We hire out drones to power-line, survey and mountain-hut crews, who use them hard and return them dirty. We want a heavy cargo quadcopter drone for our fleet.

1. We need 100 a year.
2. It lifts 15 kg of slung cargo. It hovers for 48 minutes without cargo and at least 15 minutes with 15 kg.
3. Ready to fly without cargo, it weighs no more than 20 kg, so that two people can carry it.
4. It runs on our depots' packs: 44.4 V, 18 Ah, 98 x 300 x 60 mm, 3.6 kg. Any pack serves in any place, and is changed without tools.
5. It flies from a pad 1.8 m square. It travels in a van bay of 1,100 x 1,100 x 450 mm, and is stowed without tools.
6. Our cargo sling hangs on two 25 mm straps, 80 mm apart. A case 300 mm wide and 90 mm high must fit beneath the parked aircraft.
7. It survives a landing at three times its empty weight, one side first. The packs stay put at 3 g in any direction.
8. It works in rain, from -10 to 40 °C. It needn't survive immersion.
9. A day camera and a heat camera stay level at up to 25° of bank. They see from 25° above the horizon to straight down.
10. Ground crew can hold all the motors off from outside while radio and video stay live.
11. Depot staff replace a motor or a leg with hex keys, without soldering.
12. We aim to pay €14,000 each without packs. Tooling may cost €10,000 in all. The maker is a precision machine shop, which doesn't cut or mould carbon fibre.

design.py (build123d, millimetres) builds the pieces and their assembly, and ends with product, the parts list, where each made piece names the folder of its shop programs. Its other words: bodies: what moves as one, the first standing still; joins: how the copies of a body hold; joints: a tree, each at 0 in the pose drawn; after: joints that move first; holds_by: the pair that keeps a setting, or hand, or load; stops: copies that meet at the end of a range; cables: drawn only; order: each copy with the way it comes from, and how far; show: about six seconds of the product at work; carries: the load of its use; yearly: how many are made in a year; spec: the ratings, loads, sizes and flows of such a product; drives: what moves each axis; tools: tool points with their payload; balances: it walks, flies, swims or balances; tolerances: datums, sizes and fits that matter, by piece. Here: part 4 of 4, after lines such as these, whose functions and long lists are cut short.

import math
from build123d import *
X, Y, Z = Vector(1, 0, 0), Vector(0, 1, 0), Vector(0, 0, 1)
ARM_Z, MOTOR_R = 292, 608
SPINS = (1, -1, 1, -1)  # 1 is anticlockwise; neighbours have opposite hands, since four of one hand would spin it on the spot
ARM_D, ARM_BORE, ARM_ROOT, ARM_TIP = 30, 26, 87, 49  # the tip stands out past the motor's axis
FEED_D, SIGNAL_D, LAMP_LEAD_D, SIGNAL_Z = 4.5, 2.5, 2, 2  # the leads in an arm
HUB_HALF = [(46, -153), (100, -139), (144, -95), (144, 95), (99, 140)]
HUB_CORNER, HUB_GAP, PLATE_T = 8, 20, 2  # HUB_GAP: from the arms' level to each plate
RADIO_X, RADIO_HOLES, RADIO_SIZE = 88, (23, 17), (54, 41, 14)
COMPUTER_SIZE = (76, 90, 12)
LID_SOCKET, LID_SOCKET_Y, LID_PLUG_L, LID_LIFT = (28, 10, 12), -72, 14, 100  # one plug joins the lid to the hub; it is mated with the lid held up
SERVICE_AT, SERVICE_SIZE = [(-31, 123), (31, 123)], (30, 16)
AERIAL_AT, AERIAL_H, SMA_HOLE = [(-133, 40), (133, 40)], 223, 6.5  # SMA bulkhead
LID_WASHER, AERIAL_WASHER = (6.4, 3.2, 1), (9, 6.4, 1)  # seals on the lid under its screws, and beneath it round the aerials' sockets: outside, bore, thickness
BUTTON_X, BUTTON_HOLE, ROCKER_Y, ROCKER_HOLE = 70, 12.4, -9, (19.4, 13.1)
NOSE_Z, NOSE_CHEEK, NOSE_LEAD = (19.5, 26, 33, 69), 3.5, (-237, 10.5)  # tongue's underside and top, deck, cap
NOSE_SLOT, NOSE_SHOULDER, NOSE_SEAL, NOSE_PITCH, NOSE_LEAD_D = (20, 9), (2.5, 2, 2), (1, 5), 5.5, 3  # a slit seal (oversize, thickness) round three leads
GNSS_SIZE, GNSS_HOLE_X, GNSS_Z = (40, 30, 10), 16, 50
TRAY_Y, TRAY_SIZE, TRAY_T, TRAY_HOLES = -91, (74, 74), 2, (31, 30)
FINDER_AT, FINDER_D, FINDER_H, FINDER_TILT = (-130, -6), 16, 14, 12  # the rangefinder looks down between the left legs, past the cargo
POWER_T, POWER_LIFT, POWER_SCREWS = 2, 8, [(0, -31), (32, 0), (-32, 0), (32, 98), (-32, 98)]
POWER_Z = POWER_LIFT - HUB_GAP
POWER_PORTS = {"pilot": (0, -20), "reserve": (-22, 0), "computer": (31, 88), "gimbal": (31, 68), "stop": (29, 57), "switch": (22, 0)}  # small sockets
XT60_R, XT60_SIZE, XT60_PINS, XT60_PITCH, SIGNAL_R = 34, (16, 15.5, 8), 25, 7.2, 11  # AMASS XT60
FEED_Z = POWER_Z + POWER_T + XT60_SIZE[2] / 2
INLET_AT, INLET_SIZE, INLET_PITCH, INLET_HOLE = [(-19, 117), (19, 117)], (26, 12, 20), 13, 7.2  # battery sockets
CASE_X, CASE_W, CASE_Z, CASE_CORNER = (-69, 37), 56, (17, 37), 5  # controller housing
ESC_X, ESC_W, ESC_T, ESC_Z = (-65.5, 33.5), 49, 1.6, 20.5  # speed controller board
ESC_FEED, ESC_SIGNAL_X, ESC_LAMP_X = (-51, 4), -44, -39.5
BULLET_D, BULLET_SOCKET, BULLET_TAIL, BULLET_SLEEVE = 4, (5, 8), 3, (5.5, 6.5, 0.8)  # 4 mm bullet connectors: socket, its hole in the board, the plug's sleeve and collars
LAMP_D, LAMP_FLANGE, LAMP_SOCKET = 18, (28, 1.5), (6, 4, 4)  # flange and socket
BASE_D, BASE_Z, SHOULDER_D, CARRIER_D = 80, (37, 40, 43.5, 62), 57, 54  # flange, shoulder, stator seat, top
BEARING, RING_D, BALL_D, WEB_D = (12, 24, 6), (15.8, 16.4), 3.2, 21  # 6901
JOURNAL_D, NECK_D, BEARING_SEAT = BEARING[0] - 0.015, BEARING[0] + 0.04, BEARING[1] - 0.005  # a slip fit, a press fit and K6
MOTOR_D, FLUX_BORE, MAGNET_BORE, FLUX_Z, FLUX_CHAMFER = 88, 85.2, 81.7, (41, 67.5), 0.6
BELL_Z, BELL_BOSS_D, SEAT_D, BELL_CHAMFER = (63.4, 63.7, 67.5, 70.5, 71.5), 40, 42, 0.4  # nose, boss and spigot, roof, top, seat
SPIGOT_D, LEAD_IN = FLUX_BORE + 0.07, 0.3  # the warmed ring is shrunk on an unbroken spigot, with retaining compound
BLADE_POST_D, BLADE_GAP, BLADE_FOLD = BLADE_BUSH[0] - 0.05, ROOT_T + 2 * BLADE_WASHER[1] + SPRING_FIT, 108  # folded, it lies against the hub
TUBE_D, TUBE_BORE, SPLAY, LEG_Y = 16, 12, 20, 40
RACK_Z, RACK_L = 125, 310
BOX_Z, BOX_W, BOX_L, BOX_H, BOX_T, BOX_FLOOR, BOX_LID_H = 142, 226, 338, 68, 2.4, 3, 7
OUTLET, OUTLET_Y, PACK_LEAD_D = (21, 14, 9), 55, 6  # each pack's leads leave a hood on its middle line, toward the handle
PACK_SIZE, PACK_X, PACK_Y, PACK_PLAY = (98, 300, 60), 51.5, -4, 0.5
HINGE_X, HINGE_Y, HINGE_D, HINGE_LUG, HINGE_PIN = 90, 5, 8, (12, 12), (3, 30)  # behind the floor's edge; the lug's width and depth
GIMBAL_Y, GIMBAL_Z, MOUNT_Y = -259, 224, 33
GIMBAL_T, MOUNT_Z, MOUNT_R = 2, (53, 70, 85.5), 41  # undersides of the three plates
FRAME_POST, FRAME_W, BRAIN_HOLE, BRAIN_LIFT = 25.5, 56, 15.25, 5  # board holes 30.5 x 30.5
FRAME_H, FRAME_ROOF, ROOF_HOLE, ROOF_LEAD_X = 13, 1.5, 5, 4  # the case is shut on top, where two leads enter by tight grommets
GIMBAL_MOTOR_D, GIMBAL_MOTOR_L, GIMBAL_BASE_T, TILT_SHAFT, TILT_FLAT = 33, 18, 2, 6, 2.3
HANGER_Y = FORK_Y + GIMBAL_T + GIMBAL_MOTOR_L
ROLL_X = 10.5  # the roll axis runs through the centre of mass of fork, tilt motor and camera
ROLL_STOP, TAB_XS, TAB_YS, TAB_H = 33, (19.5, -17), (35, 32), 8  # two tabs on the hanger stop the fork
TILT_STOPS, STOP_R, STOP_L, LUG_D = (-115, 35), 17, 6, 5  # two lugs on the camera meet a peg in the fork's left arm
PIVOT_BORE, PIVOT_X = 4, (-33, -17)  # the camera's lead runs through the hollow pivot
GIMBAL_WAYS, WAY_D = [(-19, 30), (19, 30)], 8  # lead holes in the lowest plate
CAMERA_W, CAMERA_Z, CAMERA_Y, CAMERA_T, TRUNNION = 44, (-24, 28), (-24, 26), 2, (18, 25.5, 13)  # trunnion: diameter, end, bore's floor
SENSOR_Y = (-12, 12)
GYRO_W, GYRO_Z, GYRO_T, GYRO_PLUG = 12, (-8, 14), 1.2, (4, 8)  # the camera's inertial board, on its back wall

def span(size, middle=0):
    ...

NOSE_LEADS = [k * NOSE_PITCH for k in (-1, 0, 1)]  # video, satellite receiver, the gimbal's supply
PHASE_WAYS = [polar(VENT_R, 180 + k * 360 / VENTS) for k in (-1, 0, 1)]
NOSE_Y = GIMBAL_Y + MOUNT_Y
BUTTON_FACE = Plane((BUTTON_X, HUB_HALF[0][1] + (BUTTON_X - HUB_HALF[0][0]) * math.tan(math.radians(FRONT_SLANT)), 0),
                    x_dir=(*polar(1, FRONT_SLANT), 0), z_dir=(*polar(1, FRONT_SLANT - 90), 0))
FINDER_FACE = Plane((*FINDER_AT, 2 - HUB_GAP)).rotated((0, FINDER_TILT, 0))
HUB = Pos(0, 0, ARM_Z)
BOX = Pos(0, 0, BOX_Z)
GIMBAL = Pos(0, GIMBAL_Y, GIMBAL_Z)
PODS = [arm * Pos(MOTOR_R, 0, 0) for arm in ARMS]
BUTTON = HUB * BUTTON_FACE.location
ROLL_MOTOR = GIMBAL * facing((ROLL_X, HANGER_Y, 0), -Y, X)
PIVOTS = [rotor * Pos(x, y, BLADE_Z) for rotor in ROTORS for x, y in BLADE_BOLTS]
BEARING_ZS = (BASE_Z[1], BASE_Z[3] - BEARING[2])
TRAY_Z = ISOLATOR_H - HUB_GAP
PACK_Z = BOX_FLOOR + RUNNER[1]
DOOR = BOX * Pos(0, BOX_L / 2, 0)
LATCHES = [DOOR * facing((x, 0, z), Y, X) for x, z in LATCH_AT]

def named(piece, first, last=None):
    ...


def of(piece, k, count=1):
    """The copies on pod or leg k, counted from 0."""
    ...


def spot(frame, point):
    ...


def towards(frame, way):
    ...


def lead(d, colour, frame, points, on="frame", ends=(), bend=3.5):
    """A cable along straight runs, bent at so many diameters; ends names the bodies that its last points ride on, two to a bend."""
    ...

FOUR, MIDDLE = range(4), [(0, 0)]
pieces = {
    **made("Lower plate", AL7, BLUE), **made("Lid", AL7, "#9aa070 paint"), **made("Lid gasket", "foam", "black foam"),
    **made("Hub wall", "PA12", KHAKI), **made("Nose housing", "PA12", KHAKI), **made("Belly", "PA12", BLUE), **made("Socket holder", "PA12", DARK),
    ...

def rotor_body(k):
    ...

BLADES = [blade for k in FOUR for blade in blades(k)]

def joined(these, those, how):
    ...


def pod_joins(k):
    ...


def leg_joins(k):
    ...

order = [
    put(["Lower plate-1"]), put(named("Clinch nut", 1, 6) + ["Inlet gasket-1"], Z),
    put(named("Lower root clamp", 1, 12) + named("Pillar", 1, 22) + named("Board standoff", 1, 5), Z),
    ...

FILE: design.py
def arm_leads(pod):
    """Supply pair and signal lead down the arm, three phases, and the light's lead."""
    plug, top = XT60_R + 1.5 * XT60_SIZE[0] - MOTOR_R, CASE_Z[1] + 1 + BULLET_SLEEVE[2]
    feed, root = ESC_FEED[0], SIGNAL_R - MOTOR_R
    return [*[lead(FEED_D, colour, pod, [(plug, y, FEED_Z), (feed, y, FEED_Z), (feed, y, ESC_Z)]) for colour, y in (("red", ESC_FEED[1]), ("black", -ESC_FEED[1]))],
            lead(SIGNAL_D, "white", pod, [(root, 0, POWER_Z + POWER_T), (root, 0, SIGNAL_Z), (ESC_SIGNAL_X, 0, SIGNAL_Z), (ESC_SIGNAL_X, 0, ESC_Z)]),
            *[lead(3.5, colour, pod, [(x, y, top), (x, y, FLUX_Z[0])]) for colour, (x, y) in zip(("red", "yellow", "blue"), PHASE_WAYS)],
            lead(LAMP_LEAD_D, "grey", pod, [(ESC_LAMP_X, 0, ESC_Z), (ESC_LAMP_X, 0, 0), (ARM_TIP - LAMP_SOCKET[2], 0, 0)])]


def pack_leads():
    """Either pack serves in either bay: its pair rises out of the lid's slot and crosses to the socket."""
    plug_z, start_z, over = POWER_Z - 2 * INLET_SIZE[2] + ARM_Z - BOX_Z, PACK_Z + PACK_SIZE[2] + OUTLET[2] / 2, BOX_H + BOX_LID_H + 4.5
    start_y, rise = PACK_Y + OUTLET_Y + OUTLET[1] / 2, 28
    return [lead(PACK_LEAD_D, colour, BOX, [(bay + u, start_y, start_z), (bay + u, start_y + rise, over), (x + u, y, over), (x + u, y, plug_z)], bend=3)
            for bay, (x, y) in zip((-PACK_X, PACK_X), INLET_AT) for u, colour in zip(span(INLET_PITCH), ("black", "red"))]


def to_gimbal(x):
    """Through the nose seal, between two dampers, and down into the gimbal's case."""
    z, roof = NOSE_LEAD[1], math.copysign(ROOF_LEAD_X, x)
    return [(x, -128, z), (x, -160, z), (roof, -180, z), (roof, NOSE_Y, z), (roof, NOSE_Y, GIMBAL_Z + MOUNT_Z[0] + GIMBAL_T + BRAIN_LIFT + 4 - ARM_Z)]


def lid_leads():
    """The three loops from the lid's plug, and what stays with the lid."""
    computer_y, radio_x, unit_z, over = COMPUTER_SIZE[1] / 2, RADIO_SIZE[0] / 2, HUB_GAP - 6, 5.5
    high, plug, socket = HUB_GAP - LID_SOCKET[1] / 2, LID_SOCKET_Y - LID_PLUG_L, LID_SOCKET_Y + LID_SOCKET[2]
    (left, service_y), (right, _) = ((x, y - SERVICE_SIZE[1] / 2 + 2) for x, y in SERVICE_AT)
    port, beside, lane, low, top = POWER_PORTS["computer"], -11, -49.5, high - 2, high + 2.5
    return [
        lead(4, "grey", HUB, [(0, plug, high), (0, -134, high), (60, -134, high), (60, -104, high), (7, -110, 4), (7, -110, TRAY_Z)]),
        lead(3, "red", HUB, [(8, plug, high), (8, -124, high), (30, -124, high), (30, -72, high), (14, -48, over), (14, 72, over), (*port, over), (*port, POWER_Z + POWER_T)]),
        lead(NOSE_LEAD_D, "black", HUB, [(-8, plug, high), (-8, -100, high), (-62, -100, high), (-62, -128, high), *to_gimbal(NOSE_LEADS[0])]),
        *[lead(3, colour, HUB, [(x, socket, high), (x, -computer_y, high)]) for x, colour in ((8, "red"), (2, "grey"), (-4, "black"))],
        lead(3, "grey", HUB, [(beside, socket, low), (beside, lane, low), (-70, lane, low), (-70, -RADIO_SIZE[1] / 2, low)]),
        lead(3, "grey", HUB, [(beside, socket, top), (beside, lane, top), (-53, lane, top), (-53, 55, top), (left, 72, top), (left, 95, 9), (left, service_y, 9)]),
        lead(3, "grey", HUB, [(right, service_y, 9), (right, 102, 9), (22, 88, 11), (16, 65, unit_z), (16, computer_y, unit_z)]),
        lead(3, "grey", HUB, [(COMPUTER_SIZE[0] / 2, 12, unit_z), (RADIO_X - radio_x, 12, unit_z)]),
        *[lead(2, "brown", HUB, [(math.copysign(RADIO_X + radio_x, x), 8, 12), (x, 8, 12), (x, 8, -4), (x, y, -4), (x, y, HUB_GAP - 9 - AERIAL_WASHER[2])]) for x, y in AERIAL_AT]]


def hub_leads():
    board, ports, over = POWER_Z + POWER_T, POWER_PORTS, 5.5  # over the arms' leads and under the modules
    (nose_y, nose_z), (_, receiver, supply) = NOSE_LEAD, NOSE_LEADS

    def from_pilot(x, y, z):
        return [(x, TRAY_Y + y, TRAY_Z), (x, TRAY_Y + y, z)]

    def to_port(name, z):
        return [(*ports[name], z), (*ports[name], board)]

    def tab(side, depth):
        return BUTTON_FACE.from_local_coords((2.5 * side, 0, -depth))

    return [
        lead(3, "grey", HUB, from_pilot(0, 23, 3) + to_port("pilot", 3)),
        lead(2, "red", HUB, from_pilot(-6, 23, over) + to_port("reserve", over)),
        lead(NOSE_LEAD_D, "black", HUB, from_pilot(receiver, -10, nose_z) + [(receiver, nose_y, nose_z), (receiver, nose_y, GNSS_Z)]),
        lead(2, "black", HUB, from_pilot(-7, -12, over) + [(-36, -60, over), (-54, -32, over), (-70, -12, 3.5), *(FINDER_FACE.offset(FINDER_H + h).origin for h in (8, 0))]),
        lead(NOSE_LEAD_D, "red", HUB, to_port("gimbal", over)[::-1] + [(21, 55, over), (21, -70, over), (21, -92, -1), (21, -110, -1), *to_gimbal(supply)]),
        *[lead(1.5, "yellow", HUB, [tab(s, 23), tab(s, 29), (33 + s, -100, over), (ports["stop"][0] + s, ports["stop"][1], over), (ports["stop"][0] + s, ports["stop"][1], board)]) for s in (1, -1)],
        *[lead(1.5, "red", HUB, [(HUB_HALF[2][0] - 17, ROCKER_Y + 2 * s, 0), (38, ROCKER_Y + 2 * s, 0), (ports["switch"][0], s, 0), (ports["switch"][0], s, board)]) for s in (1, -1)]]


def gimbal_leads():
    """The leads to the fork hang in loops that last to both roll stops; the camera's enters on the tilt axis, sealed in the pivot with silicone."""
    board, x, y = MOUNT_Z[0] + GIMBAL_T + BRAIN_LIFT, GIMBAL_WAYS[1][0] - 1, GIMBAL_WAYS[1][1]
    back, wall, way = HANGER_Y - 1.2, CAMERA_Y[1] - CAMERA_T, PIVOT_X[1] + 3
    plug_y = wall - GYRO_PLUG[1] / 2 - 1
    return [lead(2, "black", GIMBAL, [(-x, y + 1.2, board), (-x, y + 1.2, 44), (ROLL_X - 6, back, 36), (ROLL_X - 6, back, 15.4)]),
            lead(2, "black", GIMBAL, [(x, y, board), (x, y, 44), (48, 22, 44), (50, 44, 30), (36, 27, 26), (36, 27, 12)], ends=["fork"] * 2),
            lead(1.5, "black", GIMBAL, [(-x, y - 1.2, board), (-x, y - 1.2, 44), (-50, 36, 42), (-54, 26, 12), (-42, 0, 0), (way, 0, 0), (way, plug_y, 0), (1 - GYRO_W / 2, plug_y, 0)],
                 ends=["fork"] * 2 + ["camera"] * 5),
            *[lead(1.5, "grey", GIMBAL, [(0, wall - GYRO_T, z), (0, SENSOR_Y[1], z)], "camera") for z in (GYRO_Z[1] - 2, GYRO_Z[0] + 2)]]


product = {
    "name": "MiS-150 heavy cargo quadcopter drone",
    "yearly": 100,
    "pieces": pieces,
    "bodies": {
        "frame": ["Lower plate-1"],
        **{f"rotor {k + 1}": rotor_body(k) for k in FOUR},
        **{f"blade {k + 1}": [blade, f"Blade bush-{k + 1}"] for k, blade in enumerate(BLADES)},
        "door": ["Battery door-1", *named("Door ferrule", 1, 2), *named("Pack buffer", 1, 2)],
        **{f"door stud {k}": [f"Door stud-{k}"] for k in (1, 2)},
        "fork": ["Gimbal fork-1", "Roll motor rotor-1", "Tilt motor stator-1", "Pivot bush-1", "Tilt stop-1", *named("Fork screw", 1, 2), *named("Tilt motor screw", 1, 4)],
        "camera": ["Camera front-1", "Camera back-1", "Tilt motor rotor-1", "Pivot pin-1", "Day camera-1", "Thermal camera-1", "Camera gyro-1", "Camera gasket-1",
                   *named("Camera screw", 1, 4)],
        "stop button": ["Safety stop button-1"]},
    "joins": [
        *[join for k in FOUR for join in pod_joins(k) + leg_joins(k)],
        *joined(named("Clinch nut", 1, 6), ["Lower plate-1"], "press"), *joined(named("Clinch nut", 7, 10), ["Upper damper plate-1"], "press"),
        *joined(named("Clinch nut", 11, 12), ["Gimbal plate-1"], "press"), *joined(named("Wall insert", 1, 12) + ["Nose seal-1"], ["Hub wall-1"], "press"),
        *joined(named("Holder insert", 1, 5), ["Socket holder-1"], "press"), *joined(named("Receiver insert", 1, 2), ["Nose housing-1"], "press"),
        *joined(named("Box insert", 1, 20) + named("Hinge pin", 1, 2), ["Battery box-1"], "press"), *joined(named("Door receptacle", 1, 2), ["Battery box lid-1"], "press"),
        *joined(named("Door ferrule", 1, 2), ["Battery door-1"], "press"), ["Tilt stop-1", "Gimbal fork-1", "press"],
        *joined(named("Case insert", 1, 8), ["Gimbal case-1"], "press"), *joined(named("Roof grommet", 1, 2), ["Gimbal case-1"], "snap"),
        ["Inlet gasket-1", "Lower plate-1", "glue"], ["Camera gasket-1", "Camera back-1", "glue"], ["Lid socket-1", "Lid-1", "glue"], ["Lid plug-1", "Lid socket-1", "press"],
        *joined(named("Pack buffer", 3, 4), ["Battery box-1"], "glue"), *joined(named("Pack buffer", 1, 2), ["Battery door-1"], "glue"),
        *joined(named("Bay lining", 1, 2), ["Battery box-1"], "glue"), *joined(named("Bay lining", 3, 6), ["Battery box lid-1"], "glue"),
        *joined(["Day camera-1", "Thermal camera-1"], ["Camera front-1"], "glue"), ["Camera gyro-1", "Camera back-1", "glue"], ["Rangefinder-1", "Hub wall-1", "glue"],
        *joined(named("Isolator", 1, 4), ["Lower plate-1", "Controller tray-1"], "snap"),
        *joined(named("Damper", 1, 8), ["Upper damper plate-1", "Lower damper plate-1"], "snap"), *joined(named("Battery socket", 1, 2) + named("Arm fuse", 1, 4), ["Distribution board-1"], "solder"),
        *[[f"Battery plug-{k}", f"Battery socket-{k}", "press"] for k in (1, 2)],
        ["Avionics switch-1", "Hub wall-1", "snap"], ["Pivot bush-1", "Gimbal fork-1", "press"], *joined(named("Gimbal grommet", 1, 2), ["Gimbal plate-1"], "snap"),
        *joined(["Camera front-1", "Camera back-1"], ["Pivot pin-1", "Tilt motor rotor-1"], "clamp")],
    "joints": [
        *[{"name": f"rotor {k + 1}", "type": "hinge", "on": "frame", "moves": f"rotor {k + 1}", "at": spot(PODS[k], (0, 0, BASE_Z[3])), "axis": [0, 0, 1]} for k in FOUR],
        *[{"name": f"blade {k + 1}", "type": "hinge", "on": f"rotor {k // 2 + 1}", "moves": f"blade {k + 1}", "at": spot(pivot, (0, 0, 0)), "axis": [0, 0, 1],
           "range": [-BLADE_FOLD, BLADE_FOLD], "holds_by": [f"Blade washer-{2 * k + 2}", BLADES[k]]} for k, pivot in enumerate(PIVOTS)],
        {"name": "battery door", "type": "hinge", "on": "frame", "moves": "door", "at": spot(DOOR, (0, HINGE_Y, 0)), "axis": [-1, 0, 0], "range": [0, 180],
         "after": {f"door stud {k}": 90 for k in (1, 2)}, "holds_by": "hand"},
        *[{"name": f"door stud {k}", "type": "hinge", "on": "door", "moves": f"door stud {k}", "at": spot(latch, (0, 0, 0)), "axis": [0, 1, 0],
           "range": [0, 90], "holds_by": [f"Door stud-{k}", f"Door ferrule-{k}"]} for k, latch in enumerate(LATCHES, 1)],
        {"name": "camera roll", "type": "hinge", "on": "frame", "moves": "fork", "at": spot(ROLL_MOTOR, (0, 0, GIMBAL_MOTOR_L / 2)), "axis": [0, 1, 0], "range": [-30, 30]},
        {"name": "camera tilt", "type": "hinge", "on": "fork", "moves": "camera", "at": spot(GIMBAL, (0, 0, 0)), "axis": [-1, 0, 0], "range": [-110, 30]},
        {"name": "safety stop", "type": "slide", "on": "frame", "moves": "stop button", "at": spot(BUTTON, (0, 0, 1.5)), "axis": towards(BUTTON, -Z), "range": [0, 1.5],
         "holds_by": ["Safety stop button-1", "Safety switch-1"]}],
    "stops": [
        {"joint": "battery door", "at": 180, "between": ["Battery door-1", "Battery box-1"]},
        *[{"joint": "camera roll", "at": s * ROLL_STOP, "between": ["Gimbal fork-1", "Gimbal hanger-1"]} for s in (1, -1)],
        *[{"joint": "camera tilt", "at": at, "between": [f"Camera {half}-1", "Tilt stop-1"]} for at, half in zip(TILT_STOPS, ("front", "back"))]],
    "drives": [
        *[{"joint": f"rotor {k + 1}", "by": of("Stator", k) + of("Rotor magnets", k), "rated": 3.6, "peak": 5.5, "speed": 3900 * 6, "brake": False} for k in FOUR],
        *[{"joint": f"camera {axis.lower()}", "by": [f"{axis} motor stator-1", f"{axis} motor rotor-1"], "rated": 0.04, "peak": 0.1, "speed": 300, "brake": False} for axis in ("Roll", "Tilt")]],
    "tolerances": {
        "Motor base": {"features": [*({"at": [BEARING_SEAT / 2, 0, z + BEARING[2] / 2], "size": "JS6"} for z in BEARING_ZS), {"at": [CARRIER_D / 2, 0, BASE_Z[3] - 5], "size": "h7"}]},
        "Motor shaft": {"features": [{"at": [JOURNAL_D / 2, 0, BASE_Z[2]], "size": "js6"}, {"at": [NECK_D / 2, 0, BELL_Z[2]], "size": "js6"}]},
        "Motor bell": {"features": [{"at": [BEARING[0] / 2, 0, BELL_Z[2]], "size": "H6"}, {"at": [SPIGOT_D / 2, 0, FLUX_Z[1] - 2], "size": "js6"}]},
        "Flux ring": {"features": [{"at": [FLUX_BORE / 2, 0, FLUX_Z[1] - 2], "size": "JS6"}]}},
    "tools": [{"on": f"Cross tube-{k}", "at": [0, y, RACK_Z], "payload_kg": 7.5} for k, y in enumerate((-LEG_Y, LEG_Y), 1)],  # 15 kg slung from both tubes
    "balances": True,
    "carries": [{"on": named("Cross tube", 1, 2), "newtons": 200}],
    # Rails
    #   44.4 V, 130 A in hover at the limit load and 240 A for half a minute: two packs in parallel, 8 AWG leads, anti-spark plugs; the flight controller reads the volts
    #   5 V, 1.5 A: the flight controller's own converter and fuse, straight from the packs; it passes them on to control radio, satellite receiver and rangefinder
    #   12 V, 3 A: a second converter with its own fuse; computer and video radio on one fused socket, gimbal on another
    #   5 V reserve: a module on the 12 V rail, by the thin red lead to the flight controller's second input; either 5 V rail flies it alone
    # Loads and inputs
    #   each rotor motor, 60 A peak: three phases by 4 mm bullet plugs from its speed controller, fed by its own 80 A fuse, an XT60 and a 12 AWG pair; no brake or encoder
    #   each speed controller: a shunt ends every pulse at 61 A; throttle, enable and ground in the white lead; amps, volts and heat come back on the throttle wire
    #   position light: from the packs, by a fuse on the speed controller
    #   avionics switch: the red pair; held shut for 0.15 s it stops both converters, so a bounce or a broken lead leaves them running
    #   safety stop: the yellow pair; it opens the enable line of all four gate supplies, and the avionics run on
    #   roll and tilt motors with their encoders, camera gyro and both cameras: gimbal controller, with 12 V on the long red lead and video on the black one
    #   satellite receiver, rangefinder, control radio, left service socket: flight controller; video radio, right service socket: computer
    #   all that hangs under the lid: one plug, on three loops (the flight controller's loom, 12 V, video)
    "cables": [*[cable for pod in PODS for cable in arm_leads(pod)], *pack_leads(), *hub_leads(), *lid_leads(), *gimbal_leads()],
    "order": order,
    "show": [
        {"move": {f"rotor {k + 1}": 360 * SPINS[k] for k in FOUR}, "seconds": 1.5},
        {"move": {f"rotor {k + 1}": 1440 * SPINS[k] for k in FOUR} | {"camera tilt": -90}, "seconds": 1.5, "steady": True},
        {"move": {f"rotor {k + 1}": 2520 * SPINS[k] for k in FOUR} | {"camera tilt": -30, "camera roll": 25}, "seconds": 1.5, "steady": True},
        {"move": {f"rotor {k + 1}": 3240 * SPINS[k] for k in FOUR} | {"camera tilt": 15, "camera roll": -25}, "seconds": 1, "steady": True},
        {"move": {f"rotor {k + 1}": 3600 * SPINS[k] for k in FOUR} | {"camera tilt": 0, "camera roll": 0}, "seconds": 1}],
    # watts and hours are those of a hover without cargo, and rpm is that of a hover with 15 kg
    "spec": {"grams": 17000, "volts": 44.4, "watts": 1800, "run_hours": 0.8, "use": "vehicle, outdoor", "rpm": 2950},
}
